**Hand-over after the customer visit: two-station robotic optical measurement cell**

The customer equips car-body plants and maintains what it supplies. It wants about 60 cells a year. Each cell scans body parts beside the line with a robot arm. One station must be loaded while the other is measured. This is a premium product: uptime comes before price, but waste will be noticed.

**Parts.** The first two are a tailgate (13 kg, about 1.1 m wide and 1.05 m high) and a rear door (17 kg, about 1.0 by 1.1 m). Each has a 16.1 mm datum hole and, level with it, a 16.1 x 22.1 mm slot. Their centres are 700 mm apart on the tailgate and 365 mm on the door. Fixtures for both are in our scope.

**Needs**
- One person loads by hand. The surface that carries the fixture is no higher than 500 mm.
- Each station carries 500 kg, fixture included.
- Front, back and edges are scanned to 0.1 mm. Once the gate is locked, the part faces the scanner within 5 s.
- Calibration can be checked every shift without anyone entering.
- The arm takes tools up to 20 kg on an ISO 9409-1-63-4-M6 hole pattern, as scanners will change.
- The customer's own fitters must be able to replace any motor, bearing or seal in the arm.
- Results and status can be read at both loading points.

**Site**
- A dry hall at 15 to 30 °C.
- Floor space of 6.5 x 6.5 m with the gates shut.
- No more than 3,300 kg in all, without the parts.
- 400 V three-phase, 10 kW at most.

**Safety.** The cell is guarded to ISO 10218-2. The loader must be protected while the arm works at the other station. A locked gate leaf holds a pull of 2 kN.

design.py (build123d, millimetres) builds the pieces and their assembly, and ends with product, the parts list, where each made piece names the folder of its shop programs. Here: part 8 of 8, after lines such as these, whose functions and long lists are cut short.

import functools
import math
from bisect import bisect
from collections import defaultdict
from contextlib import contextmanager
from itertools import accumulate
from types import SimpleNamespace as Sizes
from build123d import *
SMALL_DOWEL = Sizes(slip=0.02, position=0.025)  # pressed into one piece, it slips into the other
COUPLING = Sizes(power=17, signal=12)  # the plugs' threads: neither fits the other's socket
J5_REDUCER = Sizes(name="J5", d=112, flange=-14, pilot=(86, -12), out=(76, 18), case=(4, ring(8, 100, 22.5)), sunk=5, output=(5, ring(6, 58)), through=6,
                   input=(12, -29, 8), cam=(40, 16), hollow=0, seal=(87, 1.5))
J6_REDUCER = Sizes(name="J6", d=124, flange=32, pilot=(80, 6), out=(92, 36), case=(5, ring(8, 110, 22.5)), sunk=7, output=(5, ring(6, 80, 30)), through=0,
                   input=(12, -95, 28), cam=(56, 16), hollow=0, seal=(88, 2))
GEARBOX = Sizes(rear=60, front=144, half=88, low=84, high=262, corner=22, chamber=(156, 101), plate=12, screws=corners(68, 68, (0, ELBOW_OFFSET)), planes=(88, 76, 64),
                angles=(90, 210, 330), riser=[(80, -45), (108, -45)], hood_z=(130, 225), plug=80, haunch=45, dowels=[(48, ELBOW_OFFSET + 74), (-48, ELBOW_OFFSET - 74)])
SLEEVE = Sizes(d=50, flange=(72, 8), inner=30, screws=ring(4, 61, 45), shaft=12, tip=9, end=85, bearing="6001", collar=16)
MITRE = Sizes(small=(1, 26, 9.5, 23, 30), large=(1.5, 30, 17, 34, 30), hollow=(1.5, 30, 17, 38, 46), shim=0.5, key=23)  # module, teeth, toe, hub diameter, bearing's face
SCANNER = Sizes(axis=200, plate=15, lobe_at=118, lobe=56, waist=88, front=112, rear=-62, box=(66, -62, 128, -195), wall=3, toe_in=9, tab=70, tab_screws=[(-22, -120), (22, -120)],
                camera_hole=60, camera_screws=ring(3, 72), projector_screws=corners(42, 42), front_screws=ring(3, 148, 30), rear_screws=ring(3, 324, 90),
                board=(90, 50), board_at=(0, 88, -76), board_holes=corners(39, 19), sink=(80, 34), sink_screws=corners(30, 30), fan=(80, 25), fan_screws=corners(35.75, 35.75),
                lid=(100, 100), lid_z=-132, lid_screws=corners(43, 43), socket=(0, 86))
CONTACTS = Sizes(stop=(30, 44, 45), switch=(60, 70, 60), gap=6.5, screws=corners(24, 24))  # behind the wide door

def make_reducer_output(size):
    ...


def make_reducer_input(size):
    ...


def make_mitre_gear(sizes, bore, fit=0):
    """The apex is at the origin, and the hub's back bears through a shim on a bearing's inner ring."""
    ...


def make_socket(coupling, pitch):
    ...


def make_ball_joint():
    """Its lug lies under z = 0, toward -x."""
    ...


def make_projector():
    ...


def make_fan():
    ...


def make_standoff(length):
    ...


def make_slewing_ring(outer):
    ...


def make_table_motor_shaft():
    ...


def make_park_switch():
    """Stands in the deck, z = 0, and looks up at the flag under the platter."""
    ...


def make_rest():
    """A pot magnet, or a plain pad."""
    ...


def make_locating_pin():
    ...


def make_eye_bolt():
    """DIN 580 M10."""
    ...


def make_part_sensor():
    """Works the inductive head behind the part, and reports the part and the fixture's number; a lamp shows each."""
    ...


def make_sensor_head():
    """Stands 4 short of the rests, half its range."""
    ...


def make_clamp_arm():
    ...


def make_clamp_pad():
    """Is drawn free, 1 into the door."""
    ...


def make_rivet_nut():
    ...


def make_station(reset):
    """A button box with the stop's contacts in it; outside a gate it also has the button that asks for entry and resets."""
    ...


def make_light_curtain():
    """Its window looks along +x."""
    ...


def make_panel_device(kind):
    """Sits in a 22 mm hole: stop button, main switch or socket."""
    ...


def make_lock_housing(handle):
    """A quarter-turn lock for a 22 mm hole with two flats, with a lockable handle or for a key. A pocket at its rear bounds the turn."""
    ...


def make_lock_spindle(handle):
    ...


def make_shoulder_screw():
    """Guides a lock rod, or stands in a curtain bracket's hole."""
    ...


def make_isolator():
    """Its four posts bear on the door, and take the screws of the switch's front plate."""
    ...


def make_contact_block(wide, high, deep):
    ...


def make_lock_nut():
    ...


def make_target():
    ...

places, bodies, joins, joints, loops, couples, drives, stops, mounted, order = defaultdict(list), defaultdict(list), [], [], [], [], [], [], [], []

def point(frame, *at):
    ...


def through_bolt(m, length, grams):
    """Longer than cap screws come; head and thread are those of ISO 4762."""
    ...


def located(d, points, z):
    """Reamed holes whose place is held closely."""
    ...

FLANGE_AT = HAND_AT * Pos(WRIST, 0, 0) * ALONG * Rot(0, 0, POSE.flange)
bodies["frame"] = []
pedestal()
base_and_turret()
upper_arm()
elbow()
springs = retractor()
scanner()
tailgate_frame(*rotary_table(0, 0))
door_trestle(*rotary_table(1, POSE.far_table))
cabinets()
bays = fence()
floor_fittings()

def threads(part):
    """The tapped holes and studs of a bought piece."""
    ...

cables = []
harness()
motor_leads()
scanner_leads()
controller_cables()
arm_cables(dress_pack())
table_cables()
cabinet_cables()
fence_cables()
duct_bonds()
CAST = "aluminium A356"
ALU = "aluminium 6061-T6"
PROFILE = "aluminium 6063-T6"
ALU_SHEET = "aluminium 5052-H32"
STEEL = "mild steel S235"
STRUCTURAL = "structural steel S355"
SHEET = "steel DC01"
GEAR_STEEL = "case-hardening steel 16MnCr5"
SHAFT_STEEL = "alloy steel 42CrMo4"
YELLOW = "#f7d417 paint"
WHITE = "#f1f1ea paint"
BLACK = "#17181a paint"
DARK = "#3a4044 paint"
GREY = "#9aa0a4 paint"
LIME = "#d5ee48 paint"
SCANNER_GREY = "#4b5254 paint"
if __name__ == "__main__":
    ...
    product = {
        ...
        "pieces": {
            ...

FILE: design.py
            "Wave washer 6805": {"bought": "wave spring washer for a 37 mm bearing, 3 high when free, 40 N at 1.5", "grams": 2, "material": "spring steel", "finish": "steel"},
            "Drive tube": {"folder": "drive_tube", "material": SHAFT_STEEL, "finish": "steel"},
            "Key 25": {"bought": "parallel key DIN 6885 A 3x3x8", "grams": 0.5, "material": "steel", "finish": "steel"},
            "Shim 25": {"bought": "shim ring 25x28x0.5, from a set in steps of 0.05", "grams": 0.5, "material": "steel", "finish": "steel"},
            "Hollow mitre gear": {"bought": "hardened and lapped spiral mitre gear, module 1.5, 30 teeth, 25 bore with keyway", "grams": 150, "material": "steel", "finish": "steel"},
            "Steady bush": {"bought": "sintered bronze bush 12x16x16", "grams": 9, "material": "phosphor bronze", "finish": "bronze"},
            "Needle bearing": {"bought": "drawn-cup needle bearing HK1212", "grams": 10, "material": "steel", "finish": "steel"},
            "Drive shaft": {"folder": "drive_shaft", "material": "hardened shaft steel", "finish": "steel"},
            "Bearing 6801 inner": {"bought": "sealed deep-groove ball bearing 6801-2RS, 12x21x5", "grams": 2.5, "material": "steel", "finish": "steel"},
            "Bearing 6801 outer": {"bought": "sealed deep-groove ball bearing 6801-2RS, 12x21x5", "grams": 4, "material": "steel", "finish": "steel"},
            "Key 12": {"bought": "parallel key DIN 6885 A 4x4x8", "grams": 0.9, "material": "steel", "finish": "steel"},
            "Shim 12": {"bought": "shim ring 12x15x0.5, from a set in steps of 0.05", "grams": 0.25, "material": "steel", "finish": "steel"},
            "Small mitre gear": {"bought": "hardened and lapped spiral mitre gear, module 1, 26 teeth, bore H7, with keyway and set screw hole", "grams": 42, "material": "steel", "finish": "steel", "threads": threads(make_mitre_gear(MITRE.small, SLEEVE.shaft))},
            "J5 gear": {"folder": "j5_gear", "material": GEAR_STEEL, "finish": "steel"},
            "J6 gear": {"folder": "j6_gear", "material": GEAR_STEEL, "finish": "steel"},
            "Motor plate": {"folder": "motor_plate", "material": ALU, "finish": "aluminium"},
            "Bearing 6901 inner": {"bought": "BEARING 6901"},
            "Bearing 6901 outer": {"bought": "BEARING 6901"},
            "Wave washer 6901": {"bought": "wave spring washer for a 24 mm bearing, 3 high when free, 25 N at 1.5", "grams": 0.8, "material": "spring steel", "finish": "steel"},
            "Small motor flange": {"folder": "small_motor_flange", "material": ALU, "finish": BLACK},
            "Small motor seal": {"bought": "shaft seal 12x22x5 NBR", "grams": 2, "material": "rubber", "finish": "black rubber"},
            "Small motor shaft": {"folder": "small_motor_shaft", "material": SHAFT_STEEL, "finish": "steel"},
            "Small rotor": {"bought": "frameless servo motor, 0.4 kW 400 V, 1.27 N m, 4 N m peak at 4 A, 6000 rpm at most", "grams": 85, "material": "steel", "finish": "steel"},
            "Bearing 6001 inner": {"bought": "BEARING 6001"},
            "Bearing 6001 outer": {"bought": "BEARING 6001"},
            "Wave washer 6001": {"bought": "wave spring washer for a 28 mm bearing, 3 high when free, 50 N at 1.5", "grams": 1, "material": "spring steel", "finish": "steel"},
            "Small motor frame": {"folder": "small_motor_frame", "material": PROFILE, "finish": BLACK},
            "Small stator": {"bought": "frameless servo motor, 0.4 kW 400 V, 1.27 N m, 4 N m peak at 4 A, 6000 rpm at most", "grams": 380, "material": "steel", "finish": "copper"},
            "Small motor shield": {"folder": "small_motor_shield", "material": ALU, "finish": BLACK},
            "Small brake": {"bought": "spring-applied holding brake 24 V 8 W, 2 N m", "grams": 160, "material": "steel", "finish": "zinc steel"},
            "Small brake disc": {"bought": "spring-applied holding brake 24 V 8 W, 2 N m", "grams": 15, "material": "steel", "finish": "steel"},
            "Small encoder cap": {"folder": "small_encoder_cap", "material": "PA12", "finish": "#c8201c plastic"},
            "Key 10": {"bought": "parallel key DIN 6885 A 3x3x16", "grams": 1.1, "material": "steel", "finish": "steel"},
            "J6 pinion": {"folder": "j6_pinion", "material": GEAR_STEEL, "finish": "steel"},
            "Small motor O-ring": {"bought": "ORING 51x1.5"},
            "J5 pinion": {"folder": "j5_pinion", "material": GEAR_STEEL, "finish": "steel"},
            "J4 pinion": {"folder": "j4_pinion", "material": GEAR_STEEL, "finish": "steel"},
            "Wrist fork": {"folder": "wrist_fork", "material": CAST, "finish": YELLOW},
            "Wrist body": {"folder": "wrist_body", "material": CAST, "finish": BLACK},
            "Bearing 6810 inner": {"bought": "deep-groove ball bearing 6810, 50x65x7", "grams": 22, "material": "steel", "finish": "steel"},
            "Bearing 6810 outer": {"bought": "deep-groove ball bearing 6810, 50x65x7", "grams": 30, "material": "steel", "finish": "steel"},
            "J5 seal": {"bought": "shaft seal 50x65x5 NBR", "grams": 9, "material": "rubber", "finish": "black rubber"},
            "J6 reducer case": {"bought": "strain wave reducer 33 N m, 50:1, with crossed roller bearing", "grams": 1350, "material": "steel", "finish": BLACK},
            "J6 reducer output": {"bought": "strain wave reducer 33 N m, 50:1, with crossed roller bearing", "grams": 1400, "material": "steel", "finish": "steel", "threads": threads(make_reducer_output(J6_REDUCER))},
            "J6 reducer input": {"bought": "strain wave reducer 33 N m, 50:1, with crossed roller bearing", "grams": 240, "material": "steel", "finish": "steel", "threads": threads(make_reducer_input(J6_REDUCER))},
            "J6 O-ring": {"bought": "ORING 88x2"},
            "Tool flange": {"folder": "tool_flange", "material": "stainless steel 304", "finish": "steel"},
            "Dowel 6x16": {"bought": "ISO2338 6x16"},
            "J5 reducer case": {"bought": "strain wave reducer 82 N m, 80:1, with sealed crossed roller bearing", "grams": 650, "material": "steel", "finish": "steel"},
            "J5 reducer output": {"bought": "strain wave reducer 82 N m, 80:1, with sealed crossed roller bearing", "grams": 830, "material": "steel", "finish": "steel", "threads": threads(make_reducer_output(J5_REDUCER))},
            "J5 reducer input": {"bought": "strain wave reducer 82 N m, 80:1, with sealed crossed roller bearing", "grams": 170, "material": "steel", "finish": "steel", "threads": threads(make_reducer_input(J5_REDUCER))},
            "J5 O-ring": {"bought": "ORING 87x1.5"},
            "Cheek gear": {"folder": "cheek_gear", "material": GEAR_STEEL, "finish": "steel"},
            "E-clip": {"bought": "DIN6799 9"},
            "Gear sleeve": {"folder": "gear_sleeve", "material": "steel C45", "finish": "steel"},
            "Bearing spacer": {"folder": "bearing_spacer", "material": "steel C45", "finish": "steel"},
            "Bearing retainer": {"folder": "bearing_retainer", "material": ALU, "finish": "aluminium"},
            "Bearing 6201 inner": {"bought": "BEARING 6201"},
            "Bearing 6201 outer": {"bought": "BEARING 6201"},
            "Cross shaft": {"folder": "cross_shaft", "material": SHAFT_STEEL, "finish": "steel"},
            "Large mitre gear": {"bought": "hardened and lapped spiral mitre gear, module 1.5, 30 teeth, with keyway", "grams": 95, "material": "steel", "finish": "steel"},
            "Dowel 12x30": {"bought": "ISO2338 12x30"},
            "Diamond pin": {"bought": "hardened diamond locating pin, shank 12 u6, head 11.8, 30 long", "grams": 18, "material": "steel", "finish": "steel"},
            "Spacer ring": {"bought": "spacer ring 12x15x3", "grams": 2, "material": "steel", "finish": "steel"},
            "Idler gear": {"folder": "idler_gear", "material": GEAR_STEEL, "finish": "steel"},
            "Near cheek lid": {"folder": "near_cheek_lid", "material": ALU_SHEET, "finish": YELLOW},
            "Wrist cap": {"folder": "wrist_cap", "material": ALU, "finish": BLACK},
            "Far cheek lid": {"folder": "far_cheek_lid", "material": ALU_SHEET, "finish": YELLOW},
            "Motor hood": {"folder": "motor_hood", "material": "PA12", "finish": YELLOW},
            "Hood grommet": {"bought": "slit slide-in cable grommet 38x46x23", "grams": 30, "material": "rubber", "finish": "black rubber"},
            "Service panel": {"folder": "service_panel", "material": ALU_SHEET, "finish": BLACK},
            "Elbow lid": {"folder": "elbow_lid", "material": ALU_SHEET, "finish": YELLOW},
            "Riser": {"folder": "riser", "material": ALU, "finish": BLACK},
            "Retractor rail": {"folder": "retractor_rail", "material": ALU, "finish": BLACK},
            "Hose post": {"folder": "hose_post", "material": ALU, "finish": BLACK},
            "Retractor cap": {"folder": "retractor_cap", "material": ALU, "finish": LIME},
            "Retractor rod": {"folder": "retractor_rod", "material": ALU, "finish": "aluminium"},
            "Retractor slider": {"folder": "retractor_slider", "material": "acetal (POM)", "finish": "black plastic"},
            "Retractor spring": {"folder": "retractor_spring", "material": "spring steel", "finish": "steel"},
            "Retractor tube": {"folder": "retractor_tube", "material": PROFILE, "finish": LIME},
            "Scanner mount": {"folder": "scanner_mount", "material": ALU, "finish": BLACK},
            "Scanner foot": {"folder": "scanner_foot", "material": PROFILE, "finish": BLACK},
            "Hose bracket": {"folder": "hose_bracket", "material": ALU, "finish": BLACK},
            "Hose ball joint": {"bought": "ball-joint end holder for 60 mm conduit", "grams": 600, "finish": "#25282b plastic", "threads": threads(make_ball_joint())},
            "Scanner frame": {"folder": "scanner_frame", "material": ALU, "finish": SCANNER_GREY},
            "Camera": {"bought": "4 megapixel camera 12 V 4 W with lens on a tilt mount", "grams": 380, "material": "aluminium", "finish": BLACK},
            "Projector": {"bought": "blue LED pattern projector 24 V 60 W with lens", "grams": 1500, "material": "aluminium", "finish": BLACK, "threads": threads(make_projector())},
            "Heat sink": {"folder": "heat_sink", "material": PROFILE, "finish": "aluminium"},
            "Standoff": {"bought": "hexagon spacer M3 x 76, male-female", "grams": 16, "material": "brass", "finish": "brass", "threads": threads(make_standoff(-SCANNER.board_at[2]))},
            "Scanner board": {"folder": "scanner_board", "material": "FR4", "finish": "green"},
            "Front shell": {"folder": "front_shell", "material": "PA12", "finish": SCANNER_GREY},
            "Rear shell": {"folder": "rear_shell", "material": "PA12", "finish": SCANNER_GREY},
            "Fan": {"bought": "fan 80x80x25, 24 V 2 W", "grams": 80, "finish": "black plastic", "threads": threads(make_fan())},
            "Scanner socket": {"bought": "hybrid power and data connector M22, 24 V 8 A", "grams": 70, "material": "zinc", "finish": "nickel", "threads": threads(make_panel_device("socket"))},
            "Lock nut": {"bought": "lock nut M22x1.5", "grams": 10, "material": "brass", "finish": "nickel", "threads": threads(make_lock_nut())},
            "Scanner lid": {"folder": "scanner_lid", "material": ALU_SHEET, "finish": "aluminium"},
            "Lobe cap": {"folder": "lobe_cap", "material": "PA12", "finish": "#b9bfc2 paint"},
            "Table deck": {"folder": "table_deck", "material": STEEL, "finish": DARK},
            "Table leg": {"folder": "table_leg", "material": STEEL, "finish": DARK},
            "Table foot": {"folder": "table_foot", "material": STEEL, "finish": DARK},
            "Levelling screw": {"bought": "ISO4026 M12x25"},
            "Park switch": {"bought": "two-channel inductive safety switch M12x1, 24 V 1 W", "grams": 60, "material": "steel", "finish": "zinc steel", "threads": threads(make_park_switch())},
            "Table motor": {"bought": "servo gearmotor 1 kW 400 V with 30:1 planetary stage, brake and absolute encoder", "grams": 12500, "material": "steel", "finish": BLACK},
            "Table motor shaft": {"bought": "servo gearmotor 1 kW 400 V with 30:1 planetary stage, brake and absolute encoder", "grams": 680, "material": "steel", "finish": "steel", "threads": threads(make_table_motor_shaft())},
            "Key 32": {"bought": "parallel key DIN 6885 A 10x8x28", "grams": 16, "material": "steel", "finish": "steel"},
            "Table pinion": {"folder": "table_pinion", "material": GEAR_STEEL, "finish": "steel"},
            "End washer": {"bought": "shaft end washer 9x40x3", "grams": 28, "material": "steel", "finish": "zinc steel"},
            "Platter": {"folder": "platter", "material": ALU, "finish": "aluminium"},
            "Park flag": {"bought": "steel rest pad 25x10, M10 stud", "grams": 45, "material": "steel", "finish": "blackened steel", "threads": threads(make_rest())},
            "Slewing ring inner": {"bought": "crossed-roller slewing bearing 300x488x50 with outer gear, module 4", "grams": 13400, "material": "steel", "finish": "steel", "threads": threads(make_slewing_ring(False))},
            "Slewing ring outer": {"bought": "crossed-roller slewing bearing 300x488x50 with outer gear, module 4", "grams": 22200, "material": "steel", "finish": "steel"},
            "Hub cover": {"folder": "hub_cover", "material": ALU_SHEET, "finish": BLACK},
            "Sensor socket": {"bought": "keyed M12 sensor socket with M16x1.5 stem, 8 poles 30 V", "grams": 14, "material": "brass", "finish": "nickel", "threads": threads(make_socket(COUPLING.signal, 1.5))},
            "Table skirt": {"folder": "table_skirt", "material": SHEET, "finish": DARK},
            "Duct grommet": {"bought": "slit cable grommet 40 x 3", "grams": 8, "material": "rubber", "finish": "black rubber"},
            "Light strip": {"bought": "LED status strip 24 V 8 W, 900 long", "grams": 190, "finish": "#b45cf5 plastic"},
            "Frame sill": {"folder": "frame_sill", "material": ALU, "finish": BLACK},
            "Frame rib": {"folder": "frame_rib", "material": ALU, "finish": BLACK},
            "Frame post": {"folder": "frame_post", "material": ALU, "finish": BLACK},
            "Brace": {"folder": "brace", "material": ALU, "finish": BLACK},
            "Mid beam": {"folder": "mid_beam", "material": ALU, "finish": BLACK},
            "Top beam": {"folder": "top_beam", "material": ALU, "finish": BLACK},
            "Eye bolt": {"bought": "eye bolt DIN 580 M10", "grams": 100, "material": "steel", "finish": "blackened steel", "threads": threads(make_eye_bolt())},
            "Hanger": {"folder": "hanger", "material": ALU, "finish": BLACK},
            "Part sensor": {"bought": "part-present sensor 24 V 2 W", "grams": 450, "finish": "black plastic", "threads": threads(make_part_sensor())},
            "Sensor head": {"bought": "inductive head for the part-present sensor, 8 mm range, M10 stud", "grams": 30, "finish": "black plastic", "threads": threads(make_sensor_head())},
            "Locator 60": {"folder": "locator_60", "material": ALU, "finish": BLACK},
            "Pot magnet": {"bought": "ferrite pot magnet 25 mm, 40 N, M10 stud", "grams": 35, "material": "steel", "finish": "zinc steel", "threads": threads(make_rest())},
            "Locator 140": {"folder": "locator_140", "material": ALU, "finish": BLACK},
            "Locating pin": {"bought": "hardened and ground bullet-nose locating pin 16 h6, M10 stud", "grams": 80, "material": "steel", "finish": "blackened steel", "threads": threads(make_locating_pin())},
            "Target plate": {"bought": "self-adhesive reference target plate 150x46", "grams": 35, "material": "aluminium", "finish": "#6b6f6e paint"},
            "Tailgate": {"bought": "car tailgate in white, hollow pressed steel", "grams": 13000, "material": "steel", "finish": "zinc steel", "prop": True},
            "Trestle post": {"folder": "trestle_post", "material": ALU, "finish": BLACK},
            "Trestle foot": {"folder": "trestle_foot", "material": ALU, "finish": BLACK},
            "Trestle tie": {"folder": "trestle_tie", "material": ALU, "finish": BLACK},
            "Trestle rail": {"folder": "trestle_rail", "material": ALU, "finish": BLACK},
            "Mast": {"folder": "mast", "material": ALU, "finish": BLACK},
            "Mast head": {"folder": "mast_head", "material": ALU, "finish": BLACK},
            "Clamp base": {"bought": "self-locking toggle clamp, 500 N", "grams": 280, "material": "steel", "finish": "blackened steel"},
            "Clamp arm": {"bought": "self-locking toggle clamp, 500 N", "grams": 450, "material": "steel", "finish": "blackened steel", "threads": threads(make_clamp_arm())},
            "Clamp pad": {"bought": "rubber thrust pad 20x18 on an M6 stud", "grams": 10, "material": "rubber", "finish": "black rubber", "threads": threads(make_clamp_pad())},
            "Car door": {"bought": "car rear door in primer, hollow pressed steel", "grams": 17000, "material": "steel", "finish": "#b9b377 paint", "prop": True},
            "Tread duct": {"folder": "tread_duct", "material": ALU_SHEET, "finish": "aluminium"},
            "Side duct": {"folder": "side_duct", "material": ALU_SHEET, "finish": "aluminium"},
            "Branch duct": {"folder": "branch_duct", "material": ALU_SHEET, "finish": "aluminium"},
            "Duct tab": {"folder": "duct_tab", "material": ALU_SHEET, "finish": "aluminium"},
            "Duct junction": {"folder": "duct_junction", "material": ALU_SHEET, "finish": "aluminium"},
            "Duct earth stud": {"bought": "aluminium weld-on earth stud M6 with bimetal washer, ring lug, lock washer and nut", "grams": 18, "material": "aluminium", "finish": "aluminium"},
            "Stand shell": {"folder": "stand_shell", "material": SHEET, "finish": BLACK},
            "Stand lid": {"folder": "stand_lid", "material": SHEET, "finish": BLACK},
            "Anchor tab": {"folder": "anchor_tab", "material": SHEET, "finish": DARK},
            "Calibration plate": {"folder": "calibration_plate", "material": ALU, "finish": "#dfe3e2 paint"},
            "Target": {"bought": "photogrammetry target 30 mm, M6 stud", "grams": 9, "material": "aluminium", "finish": "#55605f paint", "threads": threads(make_target())},
            "Controller": {"bought": "robot controller cabinet, eight servo amplifiers, 400 V 7.5 kVA", "grams": 120000, "material": "steel", "finish": DARK},
            "Scanner supply": {"bought": "scanner supply and network switch, 230 V in, 24 V 10 A out", "grams": 8000, "material": "steel", "finish": BLACK},
            "Teach pendant": {"bought": "teach pendant 24 V 10 W with stop button and three-position enabling switch", "grams": 1100, "finish": "#3a4044 plastic"},
            "Computer cabinet": {"folder": "computer_cabinet", "material": SHEET, "finish": WHITE},
            "Switch cabinet": {"folder": "switch_cabinet", "material": SHEET, "finish": WHITE},
            "Cabinet band": {"folder": "cabinet_band", "material": SHEET, "finish": WHITE},
            "Mullion 40": {"folder": "mullion_40", "material": SHEET, "finish": WHITE},
            "Mullion 280": {"folder": "mullion_280", "material": SHEET, "finish": WHITE},
            "Mullion 200": {"folder": "mullion_200", "material": SHEET, "finish": WHITE},
            "Cabinet shelf": {"folder": "cabinet_shelf", "material": SHEET, "finish": WHITE},
            "Centre post": {"folder": "centre_post", "material": SHEET, "finish": WHITE},
            "Mounting plate": {"folder": "mounting_plate", "material": SHEET, "finish": WHITE},
            "Cabinet roof": {"folder": "cabinet_roof", "material": SHEET, "finish": WHITE},
            "Cooler": {"bought": "roof-mounted enclosure cooler 230 V 500 W with condensate evaporator, carries off 800 W", "grams": 30000, "material": "steel", "finish": WHITE},
            "Cabinet grommet": {"bought": "cable grommet 80 x 1.5", "grams": 15, "material": "rubber", "finish": "black rubber"},
            "Uninterruptible supply": {"bought": "uninterruptible supply 230 V 1.5 kVA, tower case", "grams": 24000, "material": "steel", "finish": GREY},
            "Computer": {"bought": "measuring computer 230 V 600 W, tower case", "grams": 20000, "material": "steel", "finish": GREY},
            "Power panel": {"bought": "breaker panel 400 V with fuses, earth bar, contactors and 24 V 20 A supply", "grams": 12000, "material": "steel", "finish": GREY},
            "Safety controller": {"bought": "two-channel safety controller 24 V", "grams": 6000, "material": "steel", "finish": GREY},
            "Small door": {"folder": "small_door", "material": SHEET, "finish": WHITE},
            "Key lock": {"bought": "quarter-turn key lock with detent, 22 mm", "grams": 40, "material": "zinc", "finish": WHITE, "threads": threads(make_lock_housing(False))},
            "Key lock insert": {"bought": "quarter-turn key lock with detent, 22 mm", "grams": 28, "material": "zinc", "finish": "chrome", "threads": threads(make_lock_spindle(False))},
            "Lock cam": {"bought": "steel cam 27 mm for a quarter-turn lock, 8 mm square", "grams": 14, "material": "steel", "finish": "zinc steel"},
            "Steel hinge pin half": {"bought": "steel weld-on hinge 80 mm with 90 degree stop", "grams": 180, "material": "steel", "finish": WHITE},
            "Steel hinge eye half": {"bought": "steel weld-on hinge 80 mm with 90 degree stop", "grams": 100, "material": "steel", "finish": WHITE},
            "Locking door": {"folder": "locking_door", "material": SHEET, "finish": WHITE},
            "Door lock": {"bought": "lockable quarter-turn handle with detent, 22 mm", "grams": 130, "finish": "black plastic", "threads": threads(make_lock_housing(True))},
            "Lock handle": {"bought": "lockable quarter-turn handle with detent, 22 mm", "grams": 90, "material": "zinc", "finish": BLACK, "threads": threads(make_lock_spindle(True))},
            "Wide door": {"folder": "wide_door", "material": SHEET, "finish": WHITE},
            "Door upright": {"folder": "door_upright", "material": STEEL, "finish": WHITE},
            "Door stiffener": {"folder": "door_stiffener", "material": STEEL, "finish": WHITE},
            "Door sill": {"folder": "door_sill", "material": SHEET, "finish": WHITE},
            "Door seal": {"bought": "self-adhesive EPDM foam seal 14x5", "grams": 60, "material": "foam", "finish": "black rubber"},
            "Rod cam": {"bought": "three-point rod lock, rack and pinion set", "grams": 30, "material": "steel", "finish": "zinc steel"},
            "Upper rod": {"bought": "three-point rod lock, rack and pinion set", "grams": 190, "material": "steel", "finish": "zinc steel"},
            "Lower rod": {"bought": "three-point rod lock, rack and pinion set", "grams": 540, "material": "steel", "finish": "zinc steel"},
            "Shoulder screw": {"bought": "shoulder screw 8 x M5", "grams": 11, "material": "steel", "finish": "zinc steel", "threads": threads(make_shoulder_screw())},
            "Shelf": {"folder": "shelf", "material": SHEET, "finish": WHITE},
            "Touch panel": {"bought": "12 inch touch panel 24 V 15 W", "grams": 1200, "finish": "black plastic"},
            "Door grommet": {"bought": "cable grommet 22 x 1.5", "grams": 4, "material": "rubber", "finish": "black rubber"},
            "Stop button": {"bought": "emergency stop button 22 mm", "grams": 60, "finish": "red plastic", "threads": threads(make_panel_device("stop"))},
            "Contact block": {"bought": "contact block 24 V, two break contacts", "grams": 45, "finish": "black plastic", "threads": threads(make_contact_block(*CONTACTS.stop))},
            "Main switch": {"bought": "lockable rotary handle, four-hole front plate 48 x 48", "grams": 110, "finish": "#d8d8d2 plastic"},
            "Isolator": {"bought": "three-pole isolator 400 V 32 A", "grams": 220, "finish": "grey plastic", "threads": threads(make_isolator())},
            "Mouse": {"bought": "cordless mouse", "grams": 100, "finish": "black plastic"},
            "Amber lamp": {"bought": "LED signal tower 70 mm, 24 V 6 W", "grams": 90, "finish": "#ff8a14 plastic"},
            "Buzzer lamp": {"bought": "LED signal tower 70 mm, 24 V 6 W", "grams": 90, "finish": "#17181a plastic"},
            "Tower stem": {"bought": "LED signal tower 70 mm, 24 V 6 W", "grams": 190, "finish": "black plastic"},
            "Tower top": {"bought": "LED signal tower 70 mm, 24 V 6 W", "grams": 30, "finish": "#3a4044 plastic"},
            "Rail 850": {"folder": "rail_850", "material": PROFILE, "finish": WHITE},
            "Short stile": {"folder": "short_stile", "material": PROFILE, "finish": WHITE},
            "Mid rail 850": {"folder": "mid_rail_850", "material": PROFILE, "finish": WHITE},
            "Station rail": {"folder": "station_rail", "material": PROFILE, "finish": WHITE},
            "Tower rail": {"folder": "tower_rail", "material": PROFILE, "finish": WHITE},
            "Cleat rail": {"folder": "cleat_rail", "material": PROFILE, "finish": WHITE},
            "Monitor rail 1235": {"folder": "monitor_rail_1235", "material": PROFILE, "finish": WHITE},
            "Monitor rail 1080": {"folder": "monitor_rail_1080", "material": PROFILE, "finish": WHITE},
            "Curtain bracket": {"folder": "curtain_bracket", "material": ALU_SHEET, "finish": WHITE},
            "Fence foot": {"folder": "fence_foot", "material": STRUCTURAL, "finish": DARK},
            "Corner rail 1080": {"folder": "corner_rail_1080", "material": PROFILE, "finish": WHITE},
            "Stile": {"folder": "stile", "material": PROFILE, "finish": WHITE},
            "Door stile": {"folder": "door_stile", "material": PROFILE, "finish": WHITE},
            "Gate stile": {"folder": "gate_stile", "material": PROFILE, "finish": WHITE},
            "Mid rail 1080": {"folder": "mid_rail_1080", "material": PROFILE, "finish": WHITE},
            "Corner post": {"folder": "corner_post", "material": PROFILE, "finish": WHITE},
            "Right gate post": {"folder": "right_gate_post", "material": PROFILE, "finish": WHITE},
            "Front gate post": {"folder": "front_gate_post", "material": PROFILE, "finish": WHITE},
            "Rail 1235": {"folder": "rail_1235", "material": PROFILE, "finish": WHITE},
            "Mid rail 1235": {"folder": "mid_rail_1235", "material": PROFILE, "finish": WHITE},
            "Corner rail 1235": {"folder": "corner_rail_1235", "material": PROFILE, "finish": WHITE},
            "End rail": {"folder": "end_rail", "material": PROFILE, "finish": WHITE},
            "Side rail": {"folder": "side_rail", "material": PROFILE, "finish": WHITE},
            "Gate header": {"folder": "gate_header", "material": STRUCTURAL, "finish": WHITE},
            "Header cleat": {"folder": "header_cleat", "material": STEEL, "finish": WHITE},
            "Lock plate": {"folder": "lock_plate", "material": STEEL, "finish": WHITE},
            "Right corner cleat": {"folder": "right_corner_cleat", "material": STRUCTURAL, "finish": WHITE},
            "Front corner cleat": {"folder": "front_corner_cleat", "material": STRUCTURAL, "finish": WHITE},
            "Guard lock": {"bought": "two-channel guard lock 24 V 5 W, 2500 N, with sprung bolt and escape release", "grams": 620, "finish": "#d9dbd6 plastic"},
            "Lock bolt": {"bought": "two-channel guard lock 24 V 5 W, 2500 N, with sprung bolt and escape release", "grams": 24, "material": "steel", "finish": "steel"},
            "Lock actuator": {"bought": "coded stainless tongue actuator for the guard lock", "grams": 140, "material": "steel", "finish": "steel"},
            "Rail 963": {"folder": "rail_963", "material": PROFILE, "finish": WHITE},
            "Mid rail 963": {"folder": "mid_rail_963", "material": PROFILE, "finish": WHITE},
            "Leaf rail": {"folder": "leaf_rail", "material": PROFILE, "finish": WHITE},
            "Door handle": {"bought": "weld-on bow handle 140 mm", "grams": 100, "material": "aluminium", "finish": "aluminium"},
            "Hinge pin half": {"bought": "adjustable bolt-on steel gate hinge 100 mm, 12 mm pin", "grams": 310, "material": "steel", "finish": WHITE},
            "Hinge eye half": {"bought": "adjustable bolt-on steel gate hinge 100 mm, 12 mm pin", "grams": 245, "material": "steel", "finish": WHITE},
            "Rivet nut": {"bought": "knurled steel blind rivet nut M8, flush head", "grams": 6, "material": "steel", "finish": "zinc steel", "threads": threads(make_rivet_nut())},
            "Limiter bracket": {"bought": "overhead sliding door limiter, 90 degrees", "grams": 130, "material": "steel", "finish": "zinc steel"},
            "Limiter arm": {"bought": "overhead sliding door limiter, 90 degrees", "grams": 480, "material": "steel", "finish": "zinc steel"},
            "Limiter track": {"bought": "overhead sliding door limiter, 90 degrees", "grams": 700, "material": "steel", "finish": "zinc steel"},
            "Door header": {"folder": "door_header", "material": STRUCTURAL, "finish": WHITE},
            "Door rail": {"folder": "door_rail", "material": PROFILE, "finish": WHITE},
            "Splice": {"folder": "splice", "material": ALU_SHEET, "finish": WHITE},
            "Corner splice": {"folder": "corner_splice", "material": ALU_SHEET, "finish": WHITE},
            "Tower bracket": {"folder": "tower_bracket", "material": SHEET, "finish": DARK},
            "Fence strap": {"folder": "fence_strap", "material": SHEET, "finish": WHITE},
            "Monitor": {"bought": "43 inch monitor 230 V 90 W in a housing", "grams": 24000, "finish": "#101a1e plastic"},
            "Green lamp": {"bought": "LED signal tower 70 mm, 24 V 6 W", "grams": 90, "finish": "#35b34a plastic"},
            "Red lamp": {"bought": "LED signal tower 70 mm, 24 V 6 W", "grams": 90, "finish": "#ee1c3c plastic"},
            "White lamp": {"bought": "LED signal tower 70 mm, 24 V 6 W", "grams": 90, "finish": "#f2eef6 plastic"},
            "Stay sole": {"folder": "stay_sole", "material": ALU_SHEET, "finish": DARK},
            "Stay": {"folder": "stay", "material": ALU_SHEET, "finish": DARK},
            "Pane 850 short": {"folder": "pane_850_short", "material": "PC", "finish": "clear"},
            "Pane 1080": {"folder": "pane_1080", "material": "PC", "finish": "clear"},
            "Pane 850": {"folder": "pane_850", "material": "PC", "finish": "clear"},
            "Pane 1235": {"folder": "pane_1235", "material": "PC", "finish": "clear"},
            "Corner pane": {"folder": "corner_pane", "material": "PC", "finish": "clear"},
            "End pane": {"folder": "end_pane", "material": "PC", "finish": "clear"},
            "Pane 963 short": {"folder": "pane_963_short", "material": "PC", "finish": "clear"},
            "Door pane": {"folder": "door_pane", "material": "PC", "finish": "clear"},
            "Gate station": {"bought": "button box 24 V with two break contacts for the stop, and a request and reset button", "grams": 260, "finish": "#e8c81a plastic", "threads": threads(make_station(True))},
            "Stop station": {"bought": "button box 24 V with two break contacts for the stop", "grams": 220, "finish": "#e8c81a plastic", "threads": threads(make_station(False))},
            "Light curtain": {"bought": "safety light curtain in a floor column, 24 V 8 W", "grams": 14000, "material": "aluminium", "finish": WHITE, "threads": threads(make_light_curtain())},
            "Curtain foot": {"folder": "curtain_foot", "material": STEEL, "finish": DARK},
            "Button screw M4x12": {"bought": "ISO7380 M4x12"},
            "Button screw M5x12": {"bought": "ISO7380 M5x12"},
            "Button screw M6x12": {"bought": "ISO7380 M6x12"},
            "Button screw M8x20": {"bought": "ISO7380 M8x20"},
            "Screw M3x10": {"bought": "ISO4762 M3x10"},
            "Screw M3x16": {"bought": "ISO4762 M3x16"},
            "Screw M4x12": {"bought": "ISO4762 M4x12"},
            "Screw M4x20": {"bought": "ISO4762 M4x20"},
            "Screw M4x80": {"bought": "ISO4762 M4x80"},
            "Screw M4x130": through_bolt(4, 130, 13),
            "Screw M5x16": {"bought": "ISO4762 M5x16"},
            "Screw M5x20": {"bought": "ISO4762 M5x20"},
            "Screw M5x35": {"bought": "ISO4762 M5x35"},
            "Screw M5x140": through_bolt(5, 140, 23),
            "Screw M6x16": {"bought": "ISO4762 M6x16"},
            "Screw M6x25": {"bought": "ISO4762 M6x25"},
            "Screw M6x35": {"bought": "ISO4762 M6x35"},
            "Screw M8x25": {"bought": "ISO4762 M8x25"},
            "Screw M8x30": {"bought": "ISO4762 M8x30"},
            "Screw M8x35": {"bought": "ISO4762 M8x35"},
            "Screw M8x50": {"bought": "ISO4762 M8x50"},
            "Screw M8x70": {"bought": "ISO4762 M8x70"},
            "Screw M10x35": {"bought": "ISO4762 M10x35"},
            "Screw M10x50": {"bought": "ISO4762 M10x50"},
            "Screw M10x55": {"bought": "ISO4762 M10x55"},
            "Screw M10x70": {"bought": "ISO4762 M10x70"},
            "Screw M12x35": {"bought": "ISO4762 M12x35"},
            "Screw M16x45": {"bought": "ISO4762 M16x45"},
            "Tapping screw 2.2x6.5": {"bought": "TAPPING 2.2x6.5"},
            "Tapping screw 2.9x9.5": {"bought": "TAPPING 2.9x9.5"},
            "Tapping screw 6.3x22": {"bought": "TAPPING 6.3x22"},
        },
        "bodies": dict(bodies), "joins": joins, "joints": joints, "loops": loops, "stops": stops, "couples": couples, "drives": drives, "springs": springs,
        "tools": [{"on": "Tool flange-1", "at": point(FLANGE_AT), "payload_kg": 20}],  # the rating of the bare arm; the scanner takes half of it
        "carries": [{"on": [f"Platter-{k}"], "newtons": 5000} for k in (1, 2)],
        # Rails: 3 x 400 V 32 A out of the floor, through the isolator to the power panel's breakers, and from there 400 V 12 A (18 mm cable) to the controller,
        #   230 V 6 A (10 mm) to the uninterruptible supply, computer and cooler, 230 V 1.5 A (8 mm) to the scanner supply and 230 V 0.4 A (8 mm) to each monitor;
        #   24 V 20 A from the power panel; 560 V link, 24 V 5 A for the brakes and 5 V 2 A for the encoders in the controller; 24 V 10 A from the scanner supply;
        #   12 V 1 A and 5 V on the scanner board; 3 V from the battery box to the encoders.
        # Earth: the cables' own cores, and a green and yellow wire to a stud on each cabinet, the wide door, the fence, each duct, the ramp, the arm's connector plate and each table.
        # J1, J2 (1.35 N m/A, 20 A peak), J3 (10 A), J4, J5, J6 (4 A): amplifiers 1 to 6 and their brake outputs; base connector, then one orange cable to each motor's M17 plug.
        # Their encoders: RS-485 inputs 1 to 6; encoder connector, then one green cable to the M12 plug on each red cap.
        # Table motors (6 A) with brake and encoder: amplifiers 7 and 8, a 12 mm hybrid cable each, which also feeds the light strips and, by the plug on the hub, the part sensor and its head.
        # Cameras, projector and fan: J3 to J5, J2 and J7 of the scanner board, which the hybrid cable in the hose feeds from the scanner supply.
        # Each camera's pictures: a 3 mm lead (one shielded pair, 1000BASE-T1) to the scanner's socket, and a pair of the hybrid cable to the switch in the scanner supply.
        # Network: 7 mm from the computer to the switch in the scanner supply, and 7 mm from there to the controller, with the shot's trigger. Video: 8 mm to each monitor.
        # Six stop buttons, five guard locks, the light curtains and the park switches: two-channel inputs of the safety controller, 6 and 4 mm cables; the pendant's stop
        #   and enabling switch: the controller's. The safety controller opens the power panel's contactors and, by the 8 mm cable, switches the amplifiers' torque off,
        #   so that the brakes close. It lights the towers, and draws the locks' bolts on a stop.
        # A station's curtain is armed only while its gate is unlocked. The gate unlocks only when the park switch sees the platter's flat toward the curtain, 108 or 135 mm
        #   clear of the beams, and that table's torque is off. While the gate is locked, the arm and the platter may cross the curtain. The service door stops all drives.
        "cables": cables,
        "tolerances": {"Wrist gearbox": located(6, GEARBOX.dowels, GEARBOX.rear + 4), "Motor plate": located(6 + SMALL_DOWEL.slip, GEARBOX.dowels, GEARBOX.rear - 4)},
        "order": order,
        "show": [
            {"move": {"table 2": -150, "J1": 10, "J2": 45, "J3": 35, "J5": -75}, "seconds": 1.5},
            {"move": {"table 2": 40, "J4": 25, "J6": 30}, "seconds": 1.5},
            {"move": {"J1": -100, "J2": 25, "J3": 20, "J4": -25, "J5": -60, "J6": -30, "table 1": 90}, "seconds": 2},
            {"move": {"J1": 0, "J2": 0, "J3": 0, "J4": 0, "J5": 0, "J6": 0, "table 1": 0, "table 2": 0}, "seconds": 2}],
        "stands": False, "mounted": mounted,  # the ramp and the controller only stand on the floor, by their weight
        "spec": {"grams": 2970000, "volts": 400, "watts": 10000},
    }
